**Table-top impulse bag sealer with cutter**

**Who and why**
- Small packers and workshops buy tubular film on the roll and make bags to length.
- They need a bench machine that welds the film with a short pulse of heat, cools the seam and cuts the bag off.

**What it must do**
- Take film tube up to 450 mm wide, two layers of up to 0.15 mm each. Seam at least 2.5 mm wide.
- Cut the bag off within 25 mm of the seam.
- Close with one hand, 70 N at most, then leave both hands free.
- Keep the film pressed while it heats and cools, each time adjustable from 1 to 5 s.
- Open by itself afterwards, to at least 250 mm at the widest point.
- Seal a bag every 20 s for an hour, in a dry room at 10 to 35 °C.

**Limits**
- Footprint 850 x 150 mm, height 250 mm when shut.
- Mass 13 kg, so that one person can move it.

**Power and safety**
- 230 V, 50 Hz, 10 A socket, through a standard cord with an IEC 60320 C13 connector.
- Live parts within reach stay below 50 V; the metal housing is earthed.
- No heat while the machine stands open. A power failure frees the bag.

**Service**
- Wearing parts are changed in 10 minutes without opening the housing.

**Business**
- 1,500 a year, works cost 180 euros.
- Our shop does sheet metal and light machining. Tooling budget is 20,000 euros in all.
- Two fitters assemble by hand, two hours a machine at most.

The designer's answer:

**Which way the jaw opens**

The hard pair of numbers is 250 mm of opening on a footprint 150 mm wide. A jaw hinged along its long side has a lever of at most 150 mm, so no point of it can rise 250 mm. I therefore hinge a long arm at one end, with the user at the other and the film fed in from the side. At 30 degrees the front end of the pressing bar, 589 mm from the pivot, stands about 295 mm above the lower jaw.

I heat 500 mm for a 450 mm tube, which leaves 25 mm at each side for careless placing. With the hinge behind the seam and a knob in front of it, the machine comes to 739 mm shut.

**Holding the seam without a hand**

The film has to stay pressed through two timed periods and then be let go. A mechanical latch would need an actuator to release it, and would keep the bag trapped when the mains fails. A 12 V holding magnet does both jobs by losing its current. It sits 622 mm from the pivot, close to the knob at 684 mm, where the jaw force has least leverage on it.

The hand shouldn't set the sealing force, so the steel armature landing on the magnet is the closed stop. Between arm and film hangs a stainless channel with a silicone pad, under four coil springs of about 2.06 N/mm. Fitted at 31.2 mm from 40 mm free, they give another 1.6 mm when the arm shuts and 0.3 mm more on the thickest film: 4 x 2.06 x 10.7 = 88 N. The channel tilts on two pins 360 mm apart, so it lies down along the whole seam. The armature rocks on a rubber washer to meet the magnet flat.

At the magnet, 88 N from the pad and about 12 N from the film clamp make 100 x 326 / 622 = 52 N. The gas spring, at up to 150 N on a 50 mm lever, adds at most 7,500 Nmm / 622 = 12 N. The magnet is rated at 300 N. The countersink in the armature costs some of that, and I estimate 230 N left.

The arm is a 20 x 30 x 2 mm aluminium tube. Between hinge and magnet, 100 N bows it about 0.2 mm, which changes each spring's force by 0.4 N in 22.

To lift it I use a 100 N gas spring, damped outward, on a lever of 43 to 50 mm: at least 4.3 Nm against about 3.5 Nm of arm weight. A plain coil spring would throw the arm at its stop.

**Heat in the ribbon, not in the machine**

A nickel-chromium ribbon of 3 x 0.15 mm and 500 mm length has about 1.2 ohm. At 28 V it takes 28² / 1.2 = 650 W, from an isolating transformer. Heated by 200 °C it grows 500 x 14e-6 x 200 = 1.4 mm and would buckle, so brass terminal blocks at both ends are pushed outward by springs with 20 N.

The ribbon lies on PTFE-coated glass tape over an aluminium bar of 20 x 12 mm. The bar is screwed flat to the cover, which carries its heat away. At a bag every 20 s with 2 s of heat the mean is 65 W. A thermostat under the bar cuts the mains if that is too much. At 90 °C it would be too late for a cover that hands rub, as bare metal burns from about 65 °C at a second's touch, so it opens at 60 °C. In a 35 °C room the cover's 0.24 m², at about 7 W/m²K in still air, then sheds only 0.24 x 7 x 25 = 42 W of the 65, so the bar also needs cooling fins in the housing and finger-proof air slots, to be worked out within the mass that is left.

Mains runs through the fuse, a limit switch pressed by the shut arm, and the thermostat, then to the timer board. The limit switch only lets power in. A second, miniature switch in the arm's floor starts the cycle, and it trips once the landed pad has lifted the front of its channel by 0.8 mm. Two potentiometers on the leaning front wall set the times.

**Cutting beside the seam**

A motor-driven cutter, or a powered arm, would not fit a works cost of 180 euros, so the user draws the blade by hand. A counter bar lies beside the seal bar with 14 mm between them. A hollow silicone strip under the cutter's rail pinches the film on it, so the film is held on both sides of the cut. The blade runs in the gap about 20 mm from the seam's edge.

The rail is bolted beside the arm on spacers, which also stop the carriage. Travel is 636 - 10 - 80 = 546 mm. The blade stays 0.5 mm inside its slider until the handle is pressed. After the full 8 mm its tip is 3.5 mm below the counter bar's top. A leaf spring drags on the rail, so that the cutter doesn't run down the open arm.

**Sheet, bar and few tools**

A die-cast base would swallow the tooling budget. The housing is two laser-cut and folded pieces: a stainless cover, where film and hands rub, and a painted mild steel chassis, which is cheaper. Both are 1.5 mm thick. At 2 mm they would add about 1.5 kg and break the mass limit. A galvanised 2 mm channel under the top ties hinge, bars and magnet together.

Arm and bars are sawn from stock sections, drilled in jigs and tapped, so threads sit in plain faces. The hinge block is milled from bar, with both bush seats cut in one set-up to keep them in line. Spacers and armature are turned. Most of the tooling money goes into extrusion dies for the rail and the film strip, and moulds for the carriage and the knob. The two sections and the carriage ask for walls as even as possible, the moulded pieces for draft. Transformer, magnet, gas spring, switches, thermostat, inlet, control knobs and screws are bought.

**Putting it together**

The cover is built as one unit: channel, seal bar with its terminals, counter bar, thermostat, magnet, switch, hinge and gas spring, then arm and rail. The chassis gets inlet, transformer, board and dials. The leads lie in loops long enough to be plugged with the cover lifted 100 mm. Magnet height and limit switch are set before the housing is closed. Ribbon, cloth and blade go on last, from outside, just as the user changes them.

**Against the brief**

- Film width and seam: met, 500 x 3 mm heated and 546 mm of cut. Weld strength on 2 x 0.15 mm is to be tested.
- Cut within 25 mm: met, about 20 mm.
- Closing force: to be tested. The pad alone asks 88 x 326 / 684 = 42 N at the knob. With film clamp, switches and gas spring I estimate 56 to 59 N. Once the limit switch sits in front, its push of about 4 N counts almost in full and makes that 60 to 63 N.
- Hands free, pressed while cooling: met by the magnet's margin, 230 N estimated against about 68 N, with the limit switch in front. The pull is to be measured.
- Times: to be tested. The timing circuit is not drawn; I plan 0.5 to 9.5 s. With potentiometer and capacitor both 20 % low the long end is about 6 s, which still covers 1 to 5 s.
- Opening: met, 295 mm, by itself.
- Size: met. 739 mm long shut, about 742 mm over the whole swing, 131 mm wide over the screw heads, 213 mm high shut.
- Mass: my own aim is 10 kg, but transformer 3.6, cover 2.8, chassis 1.6, channel 1.1 and the rest bring it near 12. Under 13 on paper, without the cooling fins; weigh the first one with them.
- A bag every 20 s: not met yet. In a 35 °C room the thermostat, at 60 °C, would stop the work within the hour. At 5 s of heat the mean is 650 x 5 / 20 = 163 W, so fins and slots must be sized for the longest time used at that pace. To be tested again with them.
- Supply: met, 720 VA is 3.1 A, through a C14 inlet. Live parts within reach carry 28 V, and both housing halves are earthed.
- Release on power loss: not shown yet. Pad and clamp push the armature off with 52 N, the gas spring adds at least 8 and the arm's weight takes 6, which leaves 54 N. The magnet's residual pull must be measured against that; if it is too strong, a thin brass shim has to part the faces.
- No heat when open: not met yet. The two switches are no finger guard: something up to about 14 mm thick, squeezed hard under the front of the pad, can close both. The limit switch must move from the hinge to the front, beside the magnet, where 1 mm at its plunger is about 1 mm at the pad instead of 13; its room and setting there are to be worked out.
- Wearing parts: reached from outside; the 10 minutes are to be tested.
- Works cost and tooling: not costed. Bought units, shop hours, dies and moulds must be priced against 180 and 20,000 euros before release. Hand operation, stock sections, a mild steel chassis and bought units serve them.
- Two hours of assembly: to be tested.

Some weak spots stay open. The jaw presses only 88 / (500 x 3) = 0.06 MPa, which is low for folds and gussets, but more would use up the closing force. I still have to ask the buyer whether gusseted tube is used. Film thicker than the brief's also raises the closing force. And I estimate that 250 N on the knob with the arm blocked half way would yield the channel under the hinge, so it needs a thicker web or a backing plate there before I release it.

**Fingers at the pad, heat in the cover and the web under the hinge, still to be cured**

The model that follows still has the limit switch at the hinge and the channel's 2 mm web under the hinge block, and neither fins nor air slots. I don't release it until all of this is changed.

design.py (build123d, millimetres) builds the pieces and their assembly, and ends with product, the parts list, where each made piece names the folder of its shop programs. Its other words: bodies: what moves as one, the first standing still; joins: how the copies of a body hold; joints: a tree, each at 0 in the pose drawn; holds_by: the pair that keeps a setting, or hand, or load; stops: copies that meet at the end of a range; loops: pins that close a linkage; followers: pushed along until they touch; springs: their two ends; cables: drawn only; order: each copy with the way it comes from, and how far; show: about six seconds of the product at work; bends: pressed aside as the other moves; yearly: how many are made in a year; spec: the ratings, loads, sizes and flows of such a product. Part 1 of 2:

FILE: design.py
"""Table-top impulse sealer: 500 mm seam, holding magnet, sliding cutter."""
from math import cos, radians, sin, tan

from build123d import *


# Housing
WIDTH, LENGTH, HEIGHT, SHEET = 125, 700, 110, 1.5
FLOOR = 8  # height of the feet
TOP = FLOOR + HEIGHT
UNDER = TOP - SHEET
TRAY = WIDTH / 2 - SHEET - 0.1  # half width of the chassis
LEAN, WALL_Y, WALL_H = 13, 2.5, 111  # front wall
FLANGE, FLANGE_Y, FRONT_RETURN, REAR_RETURN = 20, (26, 680), 12, 18
SIDE_SCREWS = [(35, 18), (352.5, 18), (670, 18), (690, 106)]
FEET = [(x, y) for x in (-49, 49) for y in (16, LENGTH - 16)]
NAME_LABEL, NAME_Y, RATING_LABEL, RATING_AT, FOIL = (80, 20), 22, (46, 7), (640, 12), 0.2
STIFF_X, STIFF_Y, STIFF_LEGS, STIFF_T, STIFF_H = (-60.5, 19.5), (34, 694), (42, 680), 2, 16
CEILING = UNDER - STIFF_T
BRACKET_T = 3

# Dials
DIAL_X, DIAL_UP, DIAL_SWEEP, POT_TURN = 27.5, 57, 270, 300
PLATE_W, PLATE_UP, PLATE_T = 114, (30, 108), 1
TICKS, TICK_R, TICK_LONG, TICK_SHORT, TICK_W = 19, 18, 5.5, 4, 0.6
KNOB_D, KNOB_H, CAP_T = 15, 17, 1.5

# Lower jaw
SEAL_X, MID_Y, SEAM = -34, 355, 500
BAR_W, BAR_H, COUNTER_L = 20, 12, 525  # the seal bar lies on the cover, which takes its heat
BAR_L = SEAM + 6  # the ribbon's cold ends begin on the bar
INSULATOR_W, INSULATOR_L, INSULATOR_T = 23, 17, 1.5
TERMINAL_Z = 2  # the terminal blocks hang on their posts and slide clear of the insulators
BAR_SCREWS, BAR_THREAD, STRIP_THREAD = [-195, -65, 65, 195], 8, 6
CUTOUT_Y, CUTOUT_PITCH, CUTOUT_THREAD, CUTOUT_EAR = -130, 24, 7, 0.7  # half-inch disc thermostat under the seal bar
CUTOUT_SCREWS = [CUTOUT_Y + s * CUTOUT_PITCH / 2 for s in (-1, 1)]
TAPE, RIBBON_W, RIBBON_T, COLD_END_W = 0.15, 3, 0.15, 6
CLOTH_L, STRIP_T, SIDE_STRIP_W, BED_STRIP_W = 530, 1, 9, 15
SIDE_STRIP_SCREWS, BED_STRIP_SCREWS = [-213, 0, 213], [-225, -75, 75, 225]
BED_STRIP_X = -BAR_W / 2 - 1 - BED_STRIP_W / 2
TERMINAL_W, TERMINAL_L, TERMINAL_H, TERMINAL_GAP = 18, 12, BAR_H - TERMINAL_Z, 2
POST_Z = BAR_H - TERMINAL_H / 2
POST_D, POST_L, POST_SEAT, TENSION_L = 6, 21, 5, 12
POST_PRESS, POST_PLAY, SPIGOT_D, SPIGOT_L = 5.8, 0.14, 3.6, 3
POST_BORE = POST_L - POST_SEAT - TERMINAL_GAP + TENSION_L
LEAD_X, LEAD_Y, LEAD_STUD = 5.5, 7, 12  # heater lead's stud on the terminal block
RIBBON_L = BAR_L + 2 * (TERMINAL_GAP + TERMINAL_L)
LEADS = [(LEAD_X, s * (BAR_L / 2 + TERMINAL_GAP + LEAD_Y)) for s in (-1, 1)]
JAW_H = BAR_H + TAPE + RIBBON_T + TAPE

# Magnet and armature
MAGNET_Y, MAGNET_D, MAGNET_H, MAGNET_TOP = 65, 35, 30, TOP + 1.5
DISC_T, DISC_HOLE, DISC_SINK, BUFFER_D, BUFFER_T, BUFFER_GAP = 9, 7, 14, 16, 5, 4
RIVET_HOLE, RIVET_HEAD = 9, 1.5  # M6 rivet nuts
MAGNET_STUD = (17, -20)  # nuts on two studs set the magnet's height
MAGNET_STUDS = [(SEAL_X + s * MAGNET_STUD[0], MAGNET_Y + s * MAGNET_STUD[1]) for s in (-1, 1)]

# Hinge and arm; the arm's pieces have x along the arm from the pivot, y to the right, z up
PIVOT_Y, PIVOT_Z, OPEN = 687, 149, 30
ARM_W, ARM_H, ARM_WALL, ARM_R, ARM_L, TAIL = 20, 30, 2, 0.5, 710, 20
NOTCH, NOTCH_R = 60, 3.5  # lets the hinge block's tongue and the gas spring's eye into the arm
BLOCK_W, BLOCK_H, BLOCK_Y, BLOCK_LEFT = 40, 40, (-26, 9), -12.5
TONGUE, SLOT, LEDGE = 15.5, 3, 10
STOP_FROM = 9  # the open arm's tail lies flat on the block from here back
BLOCK_SCREWS, BLOCK_THREAD = [(0, -12), (19.5, -12)], 12
SLEEVE_D, WASHER_T = 10, 1.6
SLEEVE_L = ARM_W - ARM_WALL + 0.5  # stands just out of the arm's left wall
BUSH_D, BUSH_L, BOLT_HOLE = 12, 15, 6.4
DISC_X, GRIP_X = PIVOT_Y - MAGNET_Y, 684
GRIP_D, GRIP_STEM, GRIP_NECK, GRIP_H, GRIP_STUD = 50, 20, 24, 32, 21
PRESS_X, PRESS_L, PRESS_T, PRESS_H, PRESS_PLAY = 326.5, 525, 0.8, 15, 0.3
PRESS_FLOAT, PAD_W, PAD_T, TAPE_SLOPE = 2.7, 11, 1.5, 20
PRESS_PINS, PIN_D, PIN_L, PIN_Z = [-180, 180], 3, 24, -8
PRESS_SPRINGS, SPRING_HOLE, SPRING_SEAT = [-198, -66, 66, 198], 12.5, 0.5
PRESS_Z = -ARM_H / 2 - PRESS_FLOAT - PRESS_T
PRESSURE_L = ARM_H - ARM_WALL + SPRING_SEAT + PRESS_FLOAT

# Gas spring: 100 N on a 43 to 50 mm lever lifts the arm, which needs 75 N; its oil lets it rise in about a second
TUBE_D, TUBE_L, ROD_D, ROD_L = 15, 70, 6, 65
GAS_L, GAS_STROKE, GAS_END = 145, 40, 16  # between eye and ball, extended
EYE_X, EYE_D, EYE_HOLE = 50, 12, 6.1  # its pin in the arm
EYE_PIN_L, CIRCLIP_AT, CIRCLIP_T = 22, ARM_W + 0.3, 0.7
BALL_Y, BALL_Z, BALL_D, BALL_RISE = 642, 32, 8, 9  # its ball stud on the bracket
GAS_SLOT, GAS_SLOT_Y = (23, 18), 640.5

# Switch: it only lets the mains in; the shut arm pushes it past its trip by twice the play of rail and pivot
SWITCH_AT = (1, 641)
SWITCH_H, SWITCH_BUSH, SWITCH_FREE, SWITCH_NUT, SWITCH_TAGS = 24, 20, 33, 3, (-5, -25)
SWITCH_TRIP, SWITCH_TRAVEL, SWITCH_OVER = 0.4, 5.5, 1
SWITCH_PUSH = SWITCH_TRIP + SWITCH_OVER

# Pad switch: flush in the arm's floor, it starts the cycle when the landed pad has lifted the bar's front 0.8 of its 1.6
PAD_SWITCH_X, PAD_SWITCH_D, PAD_SWITCH_PITCH, PAD_SWITCH_L = 565, 5, 0.5, 18
PAD_PLUNGER_D, PAD_STROKE, PAD_TRIP = 2, 2.2, 0.3
GROMMET_HOLE, ARM_GROMMET_AT, REAR_GROMMET_AT = 5, (35, -ARM_W / 2, 5), (-50, LENGTH, 92)  # for its leads

# Cutter
RAIL_X, RAIL_Y, RAIL_W, RAIL_H, RAIL_WALL, RAIL_MOUTH, RAIL_FOOT = (-25, 645), 28, 10, 25, 1.5, 11, 4
RAIL_BOLTS = [0, 636]
SPACER_L = RAIL_Y + RAIL_W - RAIL_WALL - ARM_W / 2
KEY_NECK, KEY_W, KEY_H, KEY_GRIP = 3, 5, 2.2, 0.3  # dovetail that holds the film clamp
CLAMP_X, CLAMP_D, CLAMP_BORE, CLAMP_SQUEEZE = (57, 593), 8, 6, 1
CLAMP_DROP = PIVOT_Z - RAIL_H / 2 - TOP - BAR_H + CLAMP_SQUEEZE - CLAMP_D / 2
SLIDER_X, SLIDER_Y, SLIDER_L, SLIDER_T, SLIDER_Z = 61, 14, 28, 10, (-15, 34)
HANDLE_W, HANDLE_T, HANDLE_R, HANDLE_TOP = 15, 2, 1.6, 64  # the fold is as tight as this steel bears
DIP, HANDLE_PLAY = 8, 0.15  # the blade stays inside the slider until the handle is pressed down so far
BLADE_T, BLADE_TOP, BLADE_TIP, BLADE_BEVEL = 0.5, 20, SLIDER_Z[0] + 0.5, 20
BLADE_HEEL = BLADE_TIP + HANDLE_W / 2
GROOVE_W, GROOVE = HANDLE_W + 2 * HANDLE_PLAY, HANDLE_T + BLADE_T + 2 * HANDLE_PLAY
BLADE_SCREW, HEAD_WAY = 16, (6, 6)  # the head of the blade's screw runs in a way this wide and deep
STOP_SCREW = BLADE_SCREW + (5.5 + 3) / 2  # meets that head; with it out, handle and blade lift out
FINGER_W, FINGER_IN, WELL_D, BLADE_SPRING_L = 3, 3, 4, 22  # the handle's finger stands on a spring in a well
WELL_X, WELL_Z = (FINGER_W - HANDLE_W) / 2, -HANDLE_PLAY - 1.5 * HANDLE_T - 2 * HANDLE_R
WELL_FLOOR = SLIDER_Z[1] - FINGER_IN - BLADE_SPRING_L
SLIDER_SCREWS = [-10.8, 10.8]
CARRIAGE_L, NECK_L, CARRIAGE_WALL, CARRIAGE_PLAY = 80, 32, 2, 0.2
WING_Y = RAIL_Y + RAIL_WALL + CARRIAGE_PLAY
WING_AT = (SLEEVE_D / 2 + CARRIAGE_L / 2 - SLIDER_X, (RAIL_FOOT - RAIL_WALL) / 2)
NECK_H = WING_Y - SLIDER_Y - SLIDER_T
DRAG_L, DRAG_W, DRAG_T, DRAG_R, DRAG_FREE = 75, 13, 0.3, 6, 18
DRAG_H = RAIL_Y + RAIL_W - RAIL_WALL - WING_Y - CARRIAGE_WALL
CUT = RAIL_BOLTS[1] - SLEEVE_D - CARRIAGE_L

# Electrics
BOARD_W, BOARD_UP, BOARD_T, BOARD_GAP = 106, (-43, 23), 1.6, 10.5
BOARD_SCREWS = [(x, y) for x in (-47, 47) for y in (-22, 18)]
POT_H, POT_NUT_Z, POT_PIN_HOLE, POT_LUG_HOLE = 10, 11.6, 1.1, 2.2  # 9 mm potentiometer
POT_PINS, POT_LUGS = [(x, -7.5) for x in (-2.5, 0, 2.5)], [(-4.8, 0), (4.8, 0)]
SUPPLY_AT, SUPPLY_PINS = (0, -30), [(0, 0), (0, 10.75), (-38.5, 10.75), (-38.5, 2.75)]  # 1 x 1.8 inch AC-DC module
SOCKETS = {"mains": (25, -21, 7.92), "primary": (25, -35, 7.92), "magnet": (34, 17, 2.5), "pad": (-41, 3, 2)}  # first pin and pitch
TRANSFORMER_Y, CORE, COIL = 400, (96, 60, 80), (64, 96, 48)  # EI 96 laminations
TRANSFORMER_HOLES, TAG_X, TAG_Y = [(x, y) for x in (-42, 42) for y in (-38, 38)], 15, 41
INLET_AT, INLET_CUT = (30, 55), (27.5, 32)  # cut-out of an IEC 60320 C14 inlet with fuse
INLET_PINS = {"live": (-7, 3), "neutral": (7, 3), "earth": (0, 7)}  # IEC 60320 C14
EARTH_FLOOR, EARTH_TOP, RING_T = [(30, 620), (10, 600)], (-17, 480), 0.8  # a stud for each earth wire
CLIP_FLOOR, CLIP_TOP = [(30, 560), (30, 240)], [(-1, 520), (-1, 220)]  # mains runs below, low voltage above
CLIP_D, CLIP_T, CLIP_REACH = 6, 1.2, 11
FLOOR_STUDS = [(x, TRANSFORMER_Y + y) for x, y in TRANSFORMER_HOLES] + EARTH_FLOOR + CLIP_FLOOR
TOP_STUDS = [EARTH_TOP] + CLIP_TOP

PITCH = {3: 0.5, 4: 0.7, 5: 0.8, 6: 1}
CLEAR = {3: 3.4, 4: 4.5, 5: 5.5, 6: 6.6}
CLINCH = {3: 4.2, 4: 5.4}
X, Y, Z = Vector(1, 0, 0), Vector(0, 1, 0), Vector(0, 0, 1)
LOW, HIGH = (Align.CENTER, Align.CENTER, Align.MIN), (Align.CENTER, Align.CENTER, Align.MAX)
WALL = Plane((0, WALL_Y, FLOOR), X, (0, -cos(radians(LEAN)), sin(radians(LEAN))))
ARM = Plane((SEAL_X, PIVOT_Y, PIVOT_Z), (0, -cos(radians(OPEN)), sin(radians(OPEN))), (0, sin(radians(OPEN)), cos(radians(OPEN))))
JAW = Pos(SEAL_X, MID_Y, TOP)
HINGE = Pos(SEAL_X, PIVOT_Y, TOP)
BALL, EYE = Vector(SEAL_X, BALL_Y, BALL_Z), ARM.from_local_coords((EYE_X, 0, 0))
STRUT, GAS_OPEN = Plane(BALL, X, EYE - BALL), (EYE - BALL).length  # 3 short of the gas spring's own end
SLIDER = ARM.location * Plane((SLIDER_X, SLIDER_Y + SLIDER_T, 0), -X, Y).location
DIALS = [WALL.location * Pos(x, DIAL_UP) for x in (-DIAL_X, DIAL_X)]
BOARD = WALL.location * Pos(0, DIAL_UP, -SHEET - BOARD_GAP) * Rot(Y=180)
INLET = Plane((INLET_AT[0], LENGTH, INLET_AT[1]), -X, Y).location
SWITCH = Pos(*SWITCH_AT, PIVOT_Z - RAIL_H / 2 + SWITCH_PUSH - SWITCH_FREE)
PAD_SWITCH = ARM.location * Pos(PAD_SWITCH_X, 0, -ARM_H / 2)
ARM_GROMMET, REAR_GROMMET = ARM.location * Pos(ARM_GROMMET_AT) * Rot(X=90), Pos(REAR_GROMMET_AT) * Rot(X=-90)
CUTOUT = Pos(SEAL_X, MID_Y + CUTOUT_Y, CEILING) * Rot(X=180)
SEATS = [Pos(x, y, FLOOR + SHEET) for x, y in FLOOR_STUDS] + [Pos(x, y, CEILING) * Rot(X=180) for x, y in TOP_STUDS]
EARTH_RINGS = [SEATS[k] * Rot(Z=turn) for k, turn in ((4, 90), (5, -90), (8, -90))]
CLIPS = SEATS[6:8] + SEATS[9:]
LEAD_RINGS = [JAW * Pos(x, y, TERMINAL_Z - LEAD_STUD) * Rot(180, 0, turn) for (x, y), turn in zip(LEADS, (0, 90))]


def facing(way, *point):
    """A place whose z axis points that way."""
    return Plane(point, z_dir=way).location


def folded(plane, points, t, length, r=None):
    """Sheet folded along a middle line, to both sides of the plane."""
    with BuildPart() as sheet:
        with BuildSketch(plane):
            with BuildLine():
                FilletPolyline(points, radius=(r or t) + t / 2)
            trace(line_width=t)
        extrude(amount=length / 2, both=True, dir=plane.z_dir)
    return sheet.part


def channel(plane, width, height, t, length):
    """A folded U that stands on the plane's origin."""
    x = (width - t) / 2
    return folded(plane, [(-x, height), (-x, t / 2), (x, t / 2), (x, height)], t, length)


def holes(d, places, depth=None):
    with Locations(*places):
        Hole(d / 2, depth)


def tapped(d, places, depth):
    holes(d, places, depth)
    holes(d - PITCH[d], places, depth + 2 * PITCH[d])


def plate(w, l, t, r=1):
    with BuildPart() as piece:
        with BuildSketch():
            RectangleRounded(w, l, r)
        extrude(amount=t)
    return piece.part


def ring(outside, bore, length, edge=0):
    with BuildPart() as piece:
        Cylinder(outside / 2, length, align=LOW)
        if edge:
            chamfer(piece.edges().filter_by(GeomType.CIRCLE), edge)
        Hole(bore / 2)
    return piece.part


def windows():
    """For the heater's leads and the gas spring."""
    with BuildSketch(Plane.XY.offset(TOP)) as openings:
        with Locations([(SEAL_X + x, MID_Y + y) for x, y in LEADS]):
            RectangleRounded(11, 12, 2)
        with Locations((SEAL_X, GAS_SLOT_Y)):
            SlotOverall(*GAS_SLOT, rotation=90)
    return openings.sketch


def bar_screws(z):
    return [Pos(x, MID_Y + y, z) for x in (SEAL_X, 0) for y in BAR_SCREWS]


def cutout_screws(z):
    return [Pos(SEAL_X, MID_Y + y, z) for y in CUTOUT_SCREWS]


def strip_screws(z):
    return [Pos(SEAL_X + BED_STRIP_X, MID_Y + y, z) for y in BED_STRIP_SCREWS]


def block_screws(z):
    return [Pos(SEAL_X + x, PIVOT_Y + y, z) for x, y in BLOCK_SCREWS]


def side_screws(x, out=1):
    return [facing(out * s * X, s * x, y, z) for s in (1, -1) for y, z in SIDE_SCREWS]


# ---- Housing
def make_cover():
    with BuildPart() as cover:
        add(channel(Plane((0, LENGTH / 2, TOP), X, Y), WIDTH, HEIGHT, SHEET, LENGTH))
        holes(CLEAR[4], side_screws(WIDTH / 2) + bar_screws(TOP) + strip_screws(TOP), 2)
        holes(CLEAR[3], cutout_screws(TOP))
        holes(CLEAR[6], block_screws(TOP))
        holes(MAGNET_D + 0.6, [(SEAL_X, MAGNET_Y, TOP)])
        holes(12.4, [(*SWITCH_AT, TOP)])
        extrude(windows(), -SHEET, mode=Mode.SUBTRACT)
    return cover.part


def make_chassis():
    mid = SHEET / 2
    foot = mid * (1 + sin(radians(LEAN))) / cos(radians(LEAN))
    front = [WALL.from_local_coords((0, up, -mid)) for up in (WALL_H, foot)]
    with BuildPart() as chassis:
        add(folded(Plane.YZ, [*[(p.Y, p.Z) for p in front], (LENGTH - mid, FLOOR + mid), (LENGTH - mid, UNDER - 2)], SHEET, 2 * TRAY - 6 * SHEET))
        add(channel(Plane((0, sum(FLANGE_Y) / 2, FLOOR), X, -Y), 2 * TRAY, FLANGE, SHEET, FLANGE_Y[1] - FLANGE_Y[0]))
        add(channel(Plane(WALL.from_local_coords((0, WALL_H / 2 + 2)), X, WALL.y_dir), 2 * TRAY, FRONT_RETURN, SHEET, WALL_H - 6))
        add(channel(Plane((0, LENGTH, (FLOOR + UNDER + 3) / 2), X, -Z), 2 * TRAY, REAR_RETURN, SHEET, UNDER - FLOOR - 7))
        holes(CLINCH[4], side_screws(TRAY), 2)
        holes(CLINCH[3], [(x, y, FLOOR) for x, y in FEET] + [WALL * Pos(x, DIAL_UP + y) for x, y in BOARD_SCREWS], 2)
        holes(4, [(x, y, FLOOR) for x, y in FLOOR_STUDS], 2)
        holes(7.3, DIALS, 2)
        holes(GROMMET_HOLE, [REAR_GROMMET], 2)
        with BuildSketch(INLET):
            RectangleRounded(*INLET_CUT, 2)
        extrude(amount=-SHEET, mode=Mode.SUBTRACT)
    return chassis.part


def make_stiffener():
    x, width = sum(STIFF_X) / 2, STIFF_X[1] - STIFF_X[0]
    with BuildPart() as stiffener:
        add(channel(Plane((x, sum(STIFF_LEGS) / 2, UNDER), X, Y), width, STIFF_H, STIFF_T, STIFF_LEGS[1] - STIFF_LEGS[0]))
        with Locations((x, sum(STIFF_Y) / 2, UNDER)):  # the web runs on past the magnet and under the hinge
            Box(width - 6 * STIFF_T, STIFF_Y[1] - STIFF_Y[0], STIFF_T, align=HIGH)
        holes(CLEAR[4], bar_screws(UNDER), 3)
        holes(CLEAR[3], cutout_screws(UNDER))
        holes(CLINCH[4], strip_screws(UNDER), 3)
        holes(4, [(*p, UNDER) for p in TOP_STUDS], 3)
        holes(5, [(*p, UNDER) for p in MAGNET_STUDS], 3)
        holes(MAGNET_D + 2, [(SEAL_X, MAGNET_Y, UNDER)])
        holes(CLEAR[6], block_screws(UNDER))
        holes(12.4, [(*SWITCH_AT, UNDER)])
        extrude(windows(), -SHEET - STIFF_T, mode=Mode.SUBTRACT)
    return stiffener.part


def make_magnet_bracket():
    x, y = MAGNET_STUD
    with BuildPart() as bracket:
        with BuildSketch():
            SlotCenterPoint((0, 0), (0.85 * x, 0.85 * y), 22)
        extrude(amount=BRACKET_T)
        holes(CLEAR[5], [(-x, -y), (x, y)])
        holes(6, [(0, 0)])  # oversize, to centre the magnet
    return bracket.part


def make_spring_bracket():
    """Hangs on the hinge screws; its toe carries the gas spring's ball stud."""
    leg, high, toe = SEAL_X - BALL_RISE - BRACKET_T / 2, CEILING - BRACKET_T / 2, 11
    front, rear, knee = PIVOT_Y + BLOCK_Y[0], STIFF_Y[1], CEILING - 20
    with BuildPart() as bracket:
        add(folded(Plane.XZ.offset(-front), [(leg, BALL_Z - toe), (leg, high), (SEAL_X + BLOCK_LEFT + BLOCK_W, high)], BRACKET_T, 2 * (rear - front)))
        with BuildSketch(Plane.YZ) as outline:
            Polygon((front, TOP), (front, knee), (BALL_Y - toe, BALL_Z + toe), (BALL_Y - toe, BALL_Z - toe), (BALL_Y + toe, BALL_Z - toe),
                    (rear, knee), (rear, TOP), align=None)
            fillet(outline.vertices().filter_by_position(Axis.Y, 0, knee), 6)
        extrude(amount=WIDTH, both=True, mode=Mode.INTERSECT)
        holes(CLEAR[6], block_screws(CEILING), BRACKET_T)
        holes(6.5, [facing(X, *BALL)])
    return bracket.part


def ticks():
    """Angle from the right and length of each tick of a dial."""
    return [(90 + DIAL_SWEEP / 2 - k * DIAL_SWEEP / (TICKS - 1), TICK_SHORT if k % 2 else TICK_LONG) for k in range(TICKS)]


def make_dial_plate():
    with BuildPart() as dial:
        with Locations((0, sum(PLATE_UP) / 2)):
            add(plate(PLATE_W, PLATE_UP[1] - PLATE_UP[0], PLATE_T))
        holes(7.3, [(x, DIAL_UP) for x in (-DIAL_X, DIAL_X)])
        with BuildSketch(Plane.XY.offset(PLATE_T)):
            for angle, length in ticks():
                with Locations((-DIAL_X, DIAL_UP), (DIAL_X, DIAL_UP)), PolarLocations(TICK_R + length / 2, 1, angle):
                    Rectangle(length, TICK_W)
        extrude(amount=-0.3, mode=Mode.SUBTRACT)
    return dial.part


def make_name_label():
    return plate(*NAME_LABEL, FOIL)


def make_rating_label():
    return plate(*RATING_LABEL, FOIL)

# ---- Lower jaw
def make_insulator():
    with BuildPart() as insulator:
        with Locations(((INSULATOR_W - BAR_W) / 2, INSULATOR_L / 2, -INSULATOR_T / 2)):
            add(plate(INSULATOR_W, INSULATOR_L, INSULATOR_T))
        with BuildSketch(), Locations((LEAD_X, TERMINAL_GAP + LEAD_Y)):
            SlotOverall(10, 7, rotation=90)  # the lead's stud moves with the terminal block
        extrude(amount=INSULATOR_T, both=True, mode=Mode.SUBTRACT)
    return insulator.part


def make_seal_bar():
    with BuildPart() as bar:
        Box(BAR_W, BAR_L, BAR_H, align=LOW)
        tapped(4, [(0, y, 0) for y in BAR_SCREWS], BAR_THREAD)
        tapped(3, [(0, y, 0) for y in CUTOUT_SCREWS], CUTOUT_THREAD)
        tapped(3, [facing(X, BAR_W / 2, y, POST_Z) for y in SIDE_STRIP_SCREWS], STRIP_THREAD)
        holes(POST_D, [facing(s * Y, 0, s * BAR_L / 2, POST_Z) for s in (-1, 1)], POST_BORE)
    return bar.part

def make_counter_bar():
    with BuildPart() as bar:
        Box(BAR_W, COUNTER_L, BAR_H, align=LOW)
        tapped(4, [(0, y, 0) for y in BAR_SCREWS], BAR_THREAD)
    return bar.part


def make_underlay():
    """Sticks to the seal bar alone, folded down over its ends, so that the terminal blocks slide freely."""
    y, top, low = BAR_L / 2 + 0.05 + TAPE / 2, BAR_H + TAPE / 2, TERMINAL_Z + 0.2
    with BuildPart() as underlay:
        add(folded(Plane.YZ, [(-y, low), (-y, top), (y, top), (y, low)], TAPE, BAR_W - 1))
        holes(POST_D + 0.5, [facing(Y, 0, 0, POST_Z)])
    return underlay.part


def make_cover_cloth():
    side, top = (BAR_W + TAPE) / 2, JAW_H - TAPE / 2
    with BuildPart() as cloth:
        add(folded(Plane.XZ, [(BED_STRIP_X - BED_STRIP_W / 2, TAPE / 2), (-side, TAPE / 2), (-side, top), (side, top), (side, TERMINAL_Z + 0.2)], TAPE, CLOTH_L, 0.3))
        holes(CLEAR[4], [(BED_STRIP_X, y, 0) for y in BED_STRIP_SCREWS], 1)
        holes(CLEAR[3], [facing(X, side, y, POST_Z) for y in SIDE_STRIP_SCREWS], 1)
    return cloth.part


def clamp_strip(width, screw, places):
    with BuildPart() as strip:
        add(plate(width, CLOTH_L, STRIP_T))
        holes(CLEAR[screw], [(0, y) for y in places])
    return strip.part


def make_side_clamp_strip():
    return clamp_strip(SIDE_STRIP_W, 3, SIDE_STRIP_SCREWS)


def make_bed_clamp_strip():
    return clamp_strip(BED_STRIP_W, 4, BED_STRIP_SCREWS)


def make_terminal_block():
    with BuildPart() as block:
        with Locations((0, TERMINAL_L / 2)):
            Box(TERMINAL_W, TERMINAL_L, TERMINAL_H)
        holes(POST_PRESS, [facing(Y, 0, 0, 0)], POST_SEAT)
        holes(3, [facing(Y, 0, TERMINAL_L, 0), (LEAD_X, LEAD_Y, 0)])
    return block.part


def make_terminal_post():
    with BuildPart() as post:
        Cylinder((POST_D - POST_PLAY) / 2, POST_L, align=LOW)
        Cylinder(SPIGOT_D / 2, POST_L + SPIGOT_L, align=LOW)  # centres the spring
        chamfer(post.edges().sort_by(Axis.Z)[0], 0.3)
    return post.part


# ---- Springs: outside diameter, wire, active coils, free and fitted length
TENSION_SPRING = (5.7, 0.8, 7, 16, TENSION_L)  # 20 N on the ribbon
PRESSURE_SPRING = (12, 1.2, 8, 40, PRESSURE_L)
BLADE_SPRING = (3.7, 0.4, 22, 30, BLADE_SPRING_L)  # 3 to 5 N under the handle


def coil(outside, wire, coils, free, fitted):
    return ring(outside, outside - 2 * wire, fitted)


def make_tension_spring():
    return coil(*TENSION_SPRING)


def make_pressure_spring():
    return coil(*PRESSURE_SPRING)


def make_blade_spring():
    return coil(*BLADE_SPRING)


# ---- Hinge
def ledge():
    """Floor of the block's slot and rebate, front to back; its last stretch is the open stop."""
    stop = [ARM.from_local_coords((-back, 0, -ARM_H / 2)) - HINGE.position for back in (STOP_FROM, TAIL)]
    return [(BLOCK_Y[0], LEDGE), *[(p.Y, p.Z) for p in stop]]


def make_hinge_block():
    length, y = BLOCK_Y[1] - BLOCK_Y[0], sum(BLOCK_Y) / 2
    with BuildPart() as block:
        with Locations((BLOCK_LEFT + BLOCK_W / 2, y)):
            Box(BLOCK_W, length, BLOCK_H, align=LOW)
        for x, width in ((TONGUE / 2, SLOT), (BLOCK_LEFT, -BLOCK_LEFT - TONGUE / 2)):  # room for the arm's two walls
            with BuildSketch(Plane.YZ.offset(x)):
                Polygon(*ledge(), (ledge()[-1][0], BLOCK_H), (BLOCK_Y[0], BLOCK_H), align=None)
            extrude(amount=width, dir=X, mode=Mode.SUBTRACT)
        holes(BUSH_D, [facing(X, 0, 0, PIVOT_Z - TOP)])
        tapped(6, BLOCK_SCREWS, BLOCK_THREAD)
    return block.part


def spacer(length):
    return ring(SLEEVE_D - 0.06, BOLT_HOLE, length, 0.3)


def make_arm_sleeve():
    """Lies in the arm's left wall at each rail bolt and is clamped to the right one; the rear one is the pivot."""
    return spacer(SLEEVE_L)


def make_rear_spacer():
    return spacer(SPACER_L)


def make_front_spacer():
    return spacer(SPACER_L - WASHER_T)


# ---- Arm
def make_arm():
    with BuildPart() as arm:
        with BuildSketch(Plane.YZ.offset(-TAIL)):
            RectangleRounded(ARM_W, ARM_H, ARM_R)
            Rectangle(ARM_W - 2 * ARM_WALL, ARM_H - 2 * ARM_WALL, mode=Mode.SUBTRACT)
        extrude(amount=TAIL + ARM_L)
        with BuildSketch():
            RectangleRounded(2 * NOTCH, ARM_W - 2 * ARM_WALL, NOTCH_R)
        extrude(amount=-ARM_H, mode=Mode.SUBTRACT)
        holes(BOLT_HOLE, [facing(Y, x, 0, 0) for x in RAIL_BOLTS])
        holes(SLEEVE_D, [facing(Y, x, -ARM_W / 2, 0) for x in RAIL_BOLTS], ARM_WALL)
        holes(EYE_HOLE, [facing(Y, EYE_X, 0, 0)])
        holes(PIN_D, [facing(Y, PRESS_X + x, 0, PIN_Z) for x in PRESS_PINS])
        holes(SPRING_HOLE, [(PRESS_X + x, 0, -ARM_H / 2) for x in PRESS_SPRINGS], ARM_H - ARM_WALL + SPRING_SEAT)
        holes(RIVET_HOLE, [(DISC_X, 0, -ARM_H / 2), (GRIP_X, 0, ARM_H / 2)], ARM_WALL)
        holes(PAD_SWITCH_D, [(PAD_SWITCH_X, 0, -ARM_H / 2)], ARM_WALL)
        holes(GROMMET_HOLE, [facing(Y, *ARM_GROMMET_AT)], ARM_WALL)
    return arm.part


def make_pressure_bar():
    with BuildPart() as bar:
        add(channel(Plane.YZ, ARM_W + 2 * (PRESS_PLAY + PRESS_T), PRESS_H, PRESS_T, PRESS_L))
        with BuildSketch(Plane.XZ):  # the guide pins' slots
            with Locations([(x, PIN_Z + PIN_D / 2 - PRESS_Z) for x in PRESS_PINS]):
                RectangleRounded(PIN_D + 0.4, PIN_D + 0.4 + PRESS_FLOAT, PIN_D / 2, align=(Align.CENTER, Align.MAX))
        extrude(amount=ARM_W, both=True, mode=Mode.SUBTRACT)
    return bar.part


def make_pad():
    return plate(PRESS_L, PAD_W, PAD_T)


def make_pad_tape():
    side, r, slope = ARM_W / 2 + PRESS_PLAY + PRESS_T + TAPE / 2, 2 * PRESS_T, radians(TAPE_SLOPE)
    knee, face = r - (r + TAPE / 2) * (1 - sin(slope)) / cos(slope), -PAD_T - TAPE / 2  # it wraps the bar's corners
    half = [(side - (knee - face) / tan(slope), face), (side, knee), (side, 5)]
    return folded(Plane.YZ, [(-y, z) for y, z in reversed(half)] + half, TAPE, PRESS_L, r)


def make_armature():
    with BuildPart() as disc:
        Cylinder(MAGNET_D / 2, DISC_T, align=HIGH)
        chamfer(disc.edges().filter_by(GeomType.CIRCLE), 0.5)
        CounterSinkHole(DISC_HOLE / 2, DISC_SINK / 2, counter_sink_angle=90)  # oversize, so that the disc can rock
    return disc.part


def make_rubber_washer():
    return ring(BUFFER_D, 6, BUFFER_T)


def make_mushroom_knob():
    r, stem = GRIP_D / 2, GRIP_STEM / 2
    with BuildPart() as knob:
        with BuildSketch(Plane.XZ) as section:
            with BuildLine():
                Polyline((0, GRIP_H), (0, GRIP_STUD), (3, GRIP_STUD), (3, RIVET_HEAD), (6.8, RIVET_HEAD), (7, 0), (stem, 0),
                         (stem + 0.5, GRIP_NECK), (r, GRIP_NECK), (r - 0.2, GRIP_NECK + 2))
                TangentArc((0, GRIP_H), (r - 0.2, GRIP_NECK + 2), tangent=X)
            make_face()
            fillet(section.vertices().filter_by_position(Axis.X, stem + 0.1, r - 0.1), 1)
        revolve(axis=Axis.Z)
    return knob.part


# ---- Cutter
def dovetail(grip=0):
    neck, head = (KEY_NECK + grip) / 2, (KEY_W + grip) / 2
    return [(-neck, 0), (neck, 0), (head, KEY_H), (-head, KEY_H)]


def rail_section():
    with BuildSketch() as section:
        RectangleRounded(RAIL_W, RAIL_H, 0.5)
        with Locations((0, (RAIL_FOOT - RAIL_WALL) / 2)):
            Rectangle(RAIL_W - 2 * RAIL_WALL, RAIL_H - RAIL_WALL - RAIL_FOOT, mode=Mode.SUBTRACT)
        with Locations((-RAIL_W / 2, 0)):
            Rectangle(RAIL_W, RAIL_MOUTH, mode=Mode.SUBTRACT)
        with Locations((0, -RAIL_H / 2)):
            Polygon(*dovetail(), align=None, mode=Mode.SUBTRACT)
    return section.sketch


def make_rail():
    with BuildPart() as rail:
        with BuildSketch(Plane.YZ.offset(RAIL_X[0])):
            add(rail_section())
        extrude(amount=RAIL_X[1] - RAIL_X[0])
        holes(BOLT_HOLE, [facing(Y, x, 0, 0) for x in RAIL_BOLTS])
    return rail.part


def film_clamp_section():
    with BuildSketch() as section:
        with Locations((0, -CLAMP_DROP)):
            Circle(CLAMP_D / 2)
            Circle(CLAMP_BORE / 2, mode=Mode.SUBTRACT)
        split(bisect_by=Plane.XZ)
        Polygon(*dovetail(KEY_GRIP), align=None)
    return section.sketch


def make_film_clamp():
    with BuildPart() as clamp:
        with BuildSketch(Plane.YZ.offset(CLAMP_X[0])):
            add(film_clamp_section())
        extrude(amount=CLAMP_X[1] - CLAMP_X[0])
    return clamp.part


def make_carriage():
    """The wing runs in the rail, the neck reaches through its mouth along z."""
    wing = (CARRIAGE_L, RAIL_H - RAIL_WALL - RAIL_FOOT - 2 * CARRIAGE_PLAY)
    neck = (NECK_L, RAIL_MOUTH - 2 * CARRIAGE_PLAY)
    thick, wall = RAIL_W - 2 * (RAIL_WALL + CARRIAGE_PLAY), CARRIAGE_WALL
    with BuildPart() as carriage:
        with BuildSketch(), Locations(WING_AT):
            RectangleRounded(*wing, 1.5)
        extrude(amount=-thick, taper=0.6)
        with BuildSketch():
            RectangleRounded(*neck, 2)
        extrude(amount=NECK_H, taper=0.6)
        with BuildSketch(Plane.XY.offset(-thick)), Locations(WING_AT):
            RectangleRounded(wing[0] - 2 * wall, wing[1] - 2 * wall, 1)
        extrude(amount=thick - wall, taper=1, mode=Mode.SUBTRACT)
        with BuildSketch(Plane.XY.offset(-wall)):
            RectangleRounded(neck[0] - 2 * wall, neck[1] - 2 * wall, 1)
        extrude(amount=NECK_H, taper=1, mode=Mode.SUBTRACT)
        for z in (-wall, NECK_H - wall):
            fillet(carriage.faces().filter_by(Plane.XY).filter_by_position(Axis.Z, z - 0.1, z + 0.1)[0].outer_wire().edges(), 0.5)
        holes(CLEAR[3], [(x, 0) for x in SLIDER_SCREWS])
    return carriage.part


def make_drag_spring():
    """A shallow V between the floor of the carriage's pocket and the rail's back."""
    return folded(Plane.XZ, [(-DRAG_L / 2, DRAG_T / 2), (0, DRAG_H - DRAG_T / 3), (DRAG_L / 2, DRAG_T / 2)], DRAG_T, DRAG_W, DRAG_R)


def make_slider():
    height = SLIDER_Z[1] - SLIDER_Z[0]
    with BuildPart() as slider:
        with Locations((0, sum(SLIDER_Z) / 2)):
            Box(SLIDER_L, height, SLIDER_T, align=HIGH)
            for width, depth in ((GROOVE_W, GROOVE), HEAD_WAY):
                Box(width, height, depth, align=HIGH, mode=Mode.SUBTRACT)
        holes(3, [(x, 0) for x in SLIDER_SCREWS] + [(0, STOP_SCREW)])
        holes(WELL_D, [facing(Y, WELL_X, SLIDER_Z[1], WELL_Z)], SLIDER_Z[1] - WELL_FLOOR)
    return slider.part


def make_handle():
    """The long leg carries the blade; the short one ends in the finger, and in a shoulder that lands on the slider."""
    r = HANDLE_R + HANDLE_T / 2
    with BuildPart() as handle:
        with BuildSketch(Plane.YZ.shift_origin((0, 0, HANDLE_T / 2))):
            with BuildLine():
                fold = CenterArc((HANDLE_TOP - HANDLE_T / 2 - r, -r), r, -90, 180)
                Line(fold @ 1, (BLADE_HEEL, 0))
                Line(fold @ 0, (SLIDER_Z[1] - FINGER_IN, -2 * r))
            trace(line_width=HANDLE_T)
        extrude(amount=HANDLE_W / 2, both=True, dir=X)
        with BuildSketch(), Locations((FINGER_W, SLIDER_Z[1] + DIP)):
            Rectangle(HANDLE_W, HANDLE_W, align=(Align.CENTER, Align.MAX))
        extrude(amount=-SLIDER_T, mode=Mode.SUBTRACT)
        holes(3, [(0, BLADE_SCREW)])
    return handle.part


def blade_edge():
    """The V that cuts both ways."""
    return [(-HANDLE_W / 2, BLADE_HEEL), (0, BLADE_TIP), (HANDLE_W / 2, BLADE_HEEL)]


def blade_blank():
    with BuildPart() as blank:
        with BuildSketch():
            Polygon(*blade_edge(), (HANDLE_W / 2, BLADE_TOP), (-HANDLE_W / 2, BLADE_TOP), align=None)
        extrude(amount=BLADE_T)
        holes(3.2, [(0, BLADE_SCREW)])
    return blank.part


def make_blade():
    with BuildPart() as blade:
        add(blade_blank())
        for x, y in blade_edge()[::2]:
            inward = Vector(-x, HANDLE_W / 2).normalized()
            split(bisect_by=Plane((x, y, 0), z_dir=inward * tan(radians(BLADE_BEVEL)) - Z))
    return blade.part


def make_timer_board():
    with BuildPart() as board:
        with Locations((0, sum(BOARD_UP) / 2)):
            add(plate(BOARD_W, BOARD_UP[1] - BOARD_UP[0], BOARD_T))
        holes(3.2, BOARD_SCREWS)
        with Locations((-DIAL_X, 0), (DIAL_X, 0)):
            holes(POT_PIN_HOLE, POT_PINS)
            holes(POT_LUG_HOLE, POT_LUGS)
        with Locations(SUPPLY_AT):
            holes(1.5, SUPPLY_PINS)
    return board.part


# ---- Bought units
def make_heating_ribbon():
    """Only the seam's length heats: the ends are wider and copper-plated, and their forks slip under the loosened screws."""
    y, top = (RIBBON_L + RIBBON_T) / 2, TERMINAL_H / 2 + TAPE + RIBBON_T / 2
    with BuildPart() as ribbon:
        add(folded(Plane.YZ, [(-y, 0), (-y, top), (y, top), (y, 0)], RIBBON_T, RIBBON_W))
        with Locations([(0, s * (SEAM + RIBBON_L - 2) / 4, top) for s in (-1, 1)]):
            Box(COLD_END_W, (RIBBON_L - SEAM - 2) / 2, RIBBON_T)
        with Locations(facing(Y, 0, -y, 0), facing(Y, 0, y, 0)):
            Cylinder(3.2, RIBBON_T)
            Hole(1.6, 1)
        Box(3.2, 2 * RIBBON_L, TERMINAL_H, align=HIGH, mode=Mode.SUBTRACT)
    return ribbon.part


def make_gas_spring():
    """The tube hangs from its eye."""
    with BuildPart() as tube:
        with Locations((0, 0, -GAS_END)):
            Cylinder(TUBE_D / 2, TUBE_L, align=HIGH)
        fillet(tube.edges().filter_by(GeomType.CIRCLE), 3)
        holes(ROD_D + 0.1, [(0, 0, -GAS_END - TUBE_L)], ROD_L)
        Cylinder(4, GAS_END, align=HIGH)
        with Locations(facing(X, 0, 0, 0)):
            Cylinder(EYE_D / 2, TUBE_D)
            Hole(EYE_HOLE / 2)
    return tube.part


def make_gas_spring_rod():
    with BuildPart() as rod:
        Cylinder(4, GAS_END, align=LOW)
        Cylinder(ROD_D / 2, GAS_END + ROD_L, align=LOW)
        with Locations(facing(X, 1, 0, 0)):  # ball socket
            Cylinder(6.5, 10)
        Sphere(BALL_D / 2 + 0.05, mode=Mode.SUBTRACT)
        holes(BALL_D - 1, [facing(X, -BALL_D / 2, 0, 0)], BALL_D / 2)
    return rod.part


def make_ball_stud():
    with BuildPart() as stud:
        with BuildSketch():
            RegularPolygon(4, 6, major_radius=False)
        extrude(amount=3)
        add(stepped(0, (6, -12, 0), (4.5, 0, BALL_RISE)))
        with Locations((0, 0, BALL_RISE)):
            Sphere(BALL_D / 2)
    return stud.part


def make_magnet_coil():
    return Pos(Z=-22) * ring(30, 17, 21.8)


def make_magnet():
    with BuildPart() as pot:
        Cylinder(MAGNET_D / 2, MAGNET_H, align=HIGH)
        chamfer(pot.edges().sort_by(Axis.Z)[-1], 0.5)
        with Locations((0, 0, -22)):
            add(ring(30, 17, 22), mode=Mode.SUBTRACT)
        holes(5, [(0, 0, -MAGNET_H)], 10)
    return pot.part


def make_transformer():
    with BuildPart() as transformer:
        Box(*CORE, align=LOW)
        Box(CORE[0], COIL[1] - 4, 2, align=LOW)
        with Locations((0, 0, CORE[2] / 2)):
            Box(*COIL)
        with Locations((0, 0, (CORE[2] + COIL[2]) / 2)), GridLocations(2 * TAG_X, 2 * TAG_Y, 2, 2):
            Box(6.3, 0.8, 8, align=LOW)  # tags: primary in front, secondary behind
        holes(CLEAR[4], TRANSFORMER_HOLES)
    return transformer.part


def make_supply_module():
    with BuildPart() as module:
        with Locations((SUPPLY_PINS[-1][0] / 2, 1.5)):
            Box(45.7, 25.4, 21.5, align=LOW)
        with Locations(SUPPLY_PINS):
            Cylinder(0.5, 3.5, align=HIGH)
    return module.part


def make_switch():
    with BuildPart() as switch:
        with Locations((0, -12, 0)):
            Box(17.5, 49, SWITCH_H, align=HIGH)
        with Locations([(0, y, -SWITCH_H) for y in SWITCH_TAGS]):
            Box(6.3, 0.8, 6, align=HIGH)
        Cylinder(6, SWITCH_BUSH, align=LOW)
        holes(8.1, [(0, 0, SWITCH_BUSH)], 12)
    return switch.part


def make_switch_plunger():
    with BuildPart() as plunger:
        Cylinder(4, 19, align=HIGH)
        chamfer(plunger.edges().sort_by(Axis.Z)[-1], 0.5)
    return plunger.part

def make_pad_switch():
    with BuildPart() as switch:
        Cylinder(PAD_SWITCH_D / 2, PAD_SWITCH_L, align=LOW)
        holes(PAD_PLUNGER_D + 0.1, [(0, 0, 0)], PAD_SWITCH_L / 2)
        Box(PAD_SWITCH_D, 0.8, 0.8, align=LOW, mode=Mode.SUBTRACT)  # for the driver
    return switch.part


def make_pad_switch_plunger():
    with BuildPart() as plunger:
        Cylinder(PAD_PLUNGER_D / 2, PAD_SWITCH_L / 2, align=LOW)
        chamfer(plunger.edges().sort_by(Axis.Z)[0], 0.3)
    return plunger.part


def make_grommet(panel):
    return stepped(3, (8, 0, 1.5), (GROMMET_HOLE, -panel, 0), (8, -panel - 1.5, -panel))


def make_cutout():
    with BuildPart() as cutout:
        add(plate(8, CUTOUT_PITCH + 8, CUTOUT_EAR, 3.9))
        add(stepped(0, (17, 0, 2), (15, 0, 11)))
        with Locations((-6, 0, 11), (6, 0, 11)):
            Box(0.8, 6.3, 9, align=LOW)
        holes(CLEAR[3], [(0, y - CUTOUT_Y) for y in CUTOUT_SCREWS])
    return cutout.part


def make_cable_clip():
    with BuildPart() as clip:
        with Locations((CLIP_REACH / 2 - 2.5, 0)):
            add(plate(CLIP_REACH + 5, 10, 2 * CLIP_T))
        with Locations(facing(Y, CLIP_REACH, 0, CLIP_D / 2 + CLIP_T)):
            Cylinder(CLIP_D / 2 + CLIP_T, 10)
            Hole(CLIP_D / 2)
        Hole(2.2)
    return clip.part

def make_inlet():
    with BuildPart() as inlet:
        add(plate(31, 36, 3, 2))
        with BuildSketch():
            RectangleRounded(INLET_CUT[0] - 0.4, INLET_CUT[1] - 0.4, 2.3)
        extrude(amount=-24)
        with BuildSketch(Plane.XY.offset(3)):
            Polygon((-12.3, -3.3), (12.3, -3.3), (12.3, 8.3), (7.3, 13.3), (-7.3, 13.3), (-12.3, 8.3), align=None)
        extrude(amount=-16.5, mode=Mode.SUBTRACT)
        with Locations([(x, y, -14) for x, y in INLET_PINS.values()]):
            Box(2, 4, 15.5, align=LOW)
            Box(0.8, 6.3, 18, align=HIGH)
        with BuildSketch(Plane.XZ):  # snaps behind the panel
            Polygon((-14.7, -SHEET - 0.1), (-13, -8.5), (13, -8.5), (14.7, -SHEET - 0.1), align=None)
        extrude(amount=3, both=True)
        with BuildSketch(Plane.XY.offset(3)), Locations((0, -10.2)):  # fuse drawer
            Rectangle(24, 8)
            Rectangle(23, 7, mode=Mode.SUBTRACT)
        extrude(amount=-1.5, mode=Mode.SUBTRACT)
    return inlet.part


def make_potentiometer():
    with BuildPart() as pot:
        with Locations((0, -0.3)):
            Box(9.5, 10.6, POT_H, align=LOW)
        fillet(pot.edges().filter_by(Axis.Z), 0.8)
        with Locations((0, -5.55, 5)):
            Box(8.5, 4.5, 1.6)
        with Locations([(x, y, -3.5) for x, y in POT_PINS]):
            Box(0.9, 0.5, 8.5, align=LOW)
        with Locations([(x, y, -3.5) for x, y in POT_LUGS]):
            Box(0.8, 1.8, POT_H + 3.5, align=LOW)
        Cylinder(3.5, POT_H + 5, align=LOW)
        chamfer(pot.edges().sort_by(Axis.Z)[-1], 0.3)
        holes(6.12, [(0, 0, POT_H + 5)], 7)
    return pot.part


def make_potentiometer_nut():
    with BuildPart() as nut:
        with Locations((0, 0, POT_NUT_Z)):
            add(make_nut(7.06, 10, 2))
    return nut.part


def make_potentiometer_shaft():
    with BuildPart() as shaft:
        with Locations((0, 0, POT_H + 15)):
            Cylinder(3, 16.9, align=HIGH)
            with Locations((0, 3)):
                Box(6, 3, 7, align=HIGH, mode=Mode.SUBTRACT)
    return shaft.part


def make_timer_knob():
    with BuildPart() as knob:
        Cylinder(11, 1.5, align=LOW)
        fillet(knob.edges().sort_by(Axis.Z)[-1], 1)
        with BuildSketch():
            Circle(KNOB_D / 2 + 1)
            with PolarLocations(KNOB_D / 2 + 1.4, 12, 15):
                Circle(0.9, mode=Mode.SUBTRACT)
            with Locations((0, KNOB_D / 2 + 1)):
                Rectangle(1.2, 2)  # pointer
        extrude(amount=KNOB_H)
        Cylinder(6, 3, align=LOW, mode=Mode.SUBTRACT)
        with BuildSketch():
            Circle(3)
            with Locations((0, 3)):
                Rectangle(6, 3, mode=Mode.SUBTRACT)
        extrude(amount=11.5, mode=Mode.SUBTRACT)
        Cylinder(3, 5, align=LOW, mode=Mode.SUBTRACT)
        holes(10, [(0, 0, KNOB_H)], 3)
    return knob.part


def make_knob_cap():
    with BuildPart() as cap:
        Cylinder(KNOB_D / 2, CAP_T, align=LOW)
        fillet(cap.edges().sort_by(Axis.Z)[-1], 0.7)
        Cylinder(5, 3, align=HIGH)
    return cap.part


def make_foot_washer():
    return Pos(Z=-2.2) * ring(8.4, 3.3, 1)


def make_foot():
    with BuildPart() as foot:
        Cone(6.25, 7.5, FLOOR, align=HIGH)
        fillet(foot.edges().sort_by(Axis.Z)[0], 1)
        Hole(1.65)
        holes(6.8, [(0, 0, -FLOOR)], FLOOR - 2.2)
        add(make_foot_washer(), mode=Mode.SUBTRACT)
    return foot.part


def make_end_plug():
    inside = (ARM_H - 2 * ARM_WALL, ARM_W - 2 * ARM_WALL)
    with BuildPart() as plug:
        add(plate(ARM_H, ARM_W, 4, 1.2))
        fillet(plug.faces().sort_by(Axis.Z)[-1].edges(), 1)
        Box(inside[0] - 2.4, inside[1] - 2.4, 13, align=HIGH)
        with Locations([(0, 0, -3 * k) for k in range(1, 5)]):
            add(plate(inside[0] + 0.08, inside[1] + 0.08, 0.9, 0.5))  # the ribs grip
        Box(inside[0] - 5.6, inside[1] - 5.6, 13, align=HIGH, mode=Mode.SUBTRACT)
    return plug.part


def make_ring_terminal(screw):
    with BuildPart() as terminal:
        Cylinder(screw, RING_T, align=LOW)  # DIN 46234
        with Locations((screw + 1, 0)):
            Box(6, 3.4, RING_T, align=LOW)
        with Locations(facing(X, screw + 3, 0, 2)):
            add(ring(3.9, 2.3, 5))
        Hole(screw / 2 + 0.15)
    return terminal.part


# ---- Standard fasteners
def stepped(bore, *steps):
    """Round steps, each a diameter with the heights that it spans."""
    with BuildPart() as piece:
        for d, low, high in steps:
            with Locations((0, 0, low)):
                Cylinder(d / 2, high - low, align=LOW)
        if bore:
            Hole(bore / 2)
    return piece.part


def make_nut(d, flats, height, collar=0):
    with BuildPart() as nut:
        with BuildSketch():
            RegularPolygon(flats / 2, 6, major_radius=False)
        extrude(amount=height)
        if collar:
            Cylinder(flats / 2 - 0.3, collar, align=LOW)
        Hole(d / 2)
    return nut.part


def make_knob_stud():
    return stepped(0, (6, -35, 0))


def make_lead_stud():
    with BuildPart() as stud:
        Cylinder(3.245, LEAD_STUD, align=LOW)
        chamfer(stud.edges().filter_by(GeomType.CIRCLE), 0.44)
        with BuildSketch():
            RegularPolygon(2.75, 6, major_radius=False, rotation=30)
        extrude(amount=LEAD_STUD, mode=Mode.INTERSECT)
        holes(3, [(0, 0, LEAD_STUD)], 6)
        add(stepped(0, (2.35, -0.75, 0), (3, -6, -0.75)))
        chamfer(stud.edges().group_by(Axis.Z)[0], 0.3)
    return stud.part


def make_guide_pin():
    with BuildPart() as pin:
        Cylinder(PIN_D / 2, PIN_L, align=HIGH)
        chamfer(pin.edges().filter_by(GeomType.CIRCLE), 0.6, 0.3)
        Hole(PIN_D / 2 - 0.6)
        with Locations((0, -PIN_D / 2)):
            Box(0.36, PIN_D, PIN_L, align=HIGH, mode=Mode.SUBTRACT)
    return pin.part


def make_eye_pin():
    d, groove = EYE_HOLE - 0.1, CIRCLIP_AT + CIRCLIP_T + 0.05
    return stepped(0, (10, -2, 0), (d, 0, CIRCLIP_AT), (5, CIRCLIP_AT, groove), (d, groove, EYE_PIN_L))


def make_circlip():
    with BuildPart() as clip:
        add(ring(11, 5, CIRCLIP_T))
        with Locations((0, -5)):
            Box(4.1, 10, CIRCLIP_T, align=LOW, mode=Mode.SUBTRACT)
    return clip.part


def make_hex_screw():
    """For the places that only a spanner reaches."""
    with BuildPart() as screw:
        with BuildSketch():
            RegularPolygon(2.75, 6, major_radius=False)
        extrude(amount=2)
        Cylinder(1.5, 6, align=HIGH)
    return screw.part


def make_socket_screw(d, length):
    with BuildPart() as screw:
        add(stepped(0, (d, -length, 0), ({3: 5.5, 4: 7, 5: 8.5, 6: 10}[d], 0, d)))
        with BuildSketch(Plane.XY.offset(d)):
            RegularPolygon(0.41 * d, 6, major_radius=False)
        extrude(amount=-0.55 * d, mode=Mode.SUBTRACT)
    return screw.part


def make_pan_screw(d, length):
    head, height = {3: (5.6, 2.4), 4: (8, 3.1)}[d]
    with BuildPart() as screw:
        add(stepped(0, (d, -length, 0), (head, 0, height)))
        fillet(screw.edges().sort_by(Axis.Z)[-1], height / 2)
        with Locations((0, 0, height)), PolarLocations(0, 2, 0, 180):
            Box(d, d / 5, height, mode=Mode.SUBTRACT)
    return screw.part


def make_armature_screw():
    with BuildPart() as screw:
        Cylinder(3, 30, align=HIGH)
        Cone(3, 6.72, 3.72, align=HIGH)
        with BuildSketch():
            RegularPolygon(2, 6, major_radius=False)
        extrude(amount=-2.5, mode=Mode.SUBTRACT)
    return screw.part


if __name__ == "__main__":
    arm, up, down, right = ARM.location, Rot(), Rot(X=180), Rot(X=-90)
    pan_m3, pan_m4, washer, nut = make_pan_screw(3, 6), make_pan_screw(4, 8), ring(12, 6.4, WASHER_T), make_nut(4, 7, 3.2, 5)
    stud, rivet_nut = stepped(0, (4, 0, 12)), stepped(6, (13, 0, RIVET_HEAD), (8.9, -14, 0))
    clinch_m4 = stepped(4, (CLINCH[4], -0.9, 0), (7.9, 0, 2))
    ends = [JAW * Pos(Z=POST_Z) * turn * Pos(Y=BAR_L / 2 + TERMINAL_GAP) for turn in (down, up)]
    sheets = [SHEET] * len(FLOOR_STUDS) + [STIFF_T] * len(TOP_STUDS)
    clamped = [2] * 4 + [RING_T] * 2 + [2 * CLIP_T] * 2 + [RING_T] + [2 * CLIP_T] * 2
    pots = [dial * Pos(Z=-SHEET - BOARD_GAP) for dial in DIALS]
    magnet = Pos(SEAL_X, MAGNET_Y, MAGNET_TOP)
    press, disc = arm * Pos(PRESS_X, 0, PRESS_Z), arm * Pos(DISC_X, 0, -ARM_H / 2) * down
    grip, rail = arm * Pos(GRIP_X, 0, ARM_H / 2), arm * Pos(Y=RAIL_Y + RAIL_W / 2)
    bolts, sleeve_end = [arm * Pos(x) * right for x in RAIL_BOLTS], ARM_W / 2 - ARM_WALL - SLEEVE_L
    lugs = [end * facing(Y, 0, TERMINAL_L + RIBBON_T, 0) for end in ends]
    ball_stud, eye_pin = facing(X, *(BALL - BALL_RISE * X)), arm * Pos(EYE_X, -ARM_W / 2) * right
    blade = SLIDER * Pos(Z=HANDLE_PLAY - GROOVE)
    carriage = arm * Plane((SLIDER_X, WING_Y, 0), X, -Y).location
    assembly = Compound(children=[
        Location() * make_chassis(),  # Chassis-1
        Location() * make_cover(),  # Cover-1
        Location() * make_stiffener(),  # Stiffener-1
        magnet * Pos(Z=-MAGNET_H - BRACKET_T) * make_magnet_bracket(),  # Magnet bracket-1
        Location() * make_spring_bracket(),  # Spring bracket-1
        Pos(0, NAME_Y, TOP) * make_name_label(),  # Name label-1
        Plane.YZ.offset(WIDTH / 2).location * Pos(RATING_AT) * make_rating_label(),  # Rating label-1
        *[place * clinch_m4 for place in side_screws(TRAY - SHEET, -1)],  # Side nut
        *[place * down * clinch_m4 for place in strip_screws(CEILING)],  # Strip nut
        *[place * pan_m4 for place in side_screws(WIDTH / 2)],  # Cover screw
        *[Pos(x, y, FLOOR + SHEET) * stepped(3, (CLINCH[3], -0.9, 0), (6.3, 0, 1.5)) for x, y in FEET],  # Foot nut
        *[Pos(x, y, FLOOR) * make_foot() for x, y in FEET],  # Foot
        *[Pos(x, y, FLOOR) * make_foot_washer() for x, y in FEET],  # Foot washer
        *[Pos(x, y, FLOOR - 2.2) * down * pan_m3 for x, y in FEET],  # Foot screw
        *[place * Pos(Z=-t) * stud for place, t in zip(SEATS, sheets)],  # Stud
        *[place * Pos(Z=t) * nut for place, t in zip(SEATS, clamped)],  # Nut
        *[place * make_cable_clip() for place in CLIPS],  # Cable clip
        CUTOUT * make_cutout(),  # Cut-out-1
        *[place * down * make_socket_screw(3, 10) for place in cutout_screws(CEILING - CUTOUT_EAR)],  # Cut-out screw
        *[place * make_ring_terminal(4) for place in EARTH_RINGS],  # Earth terminal
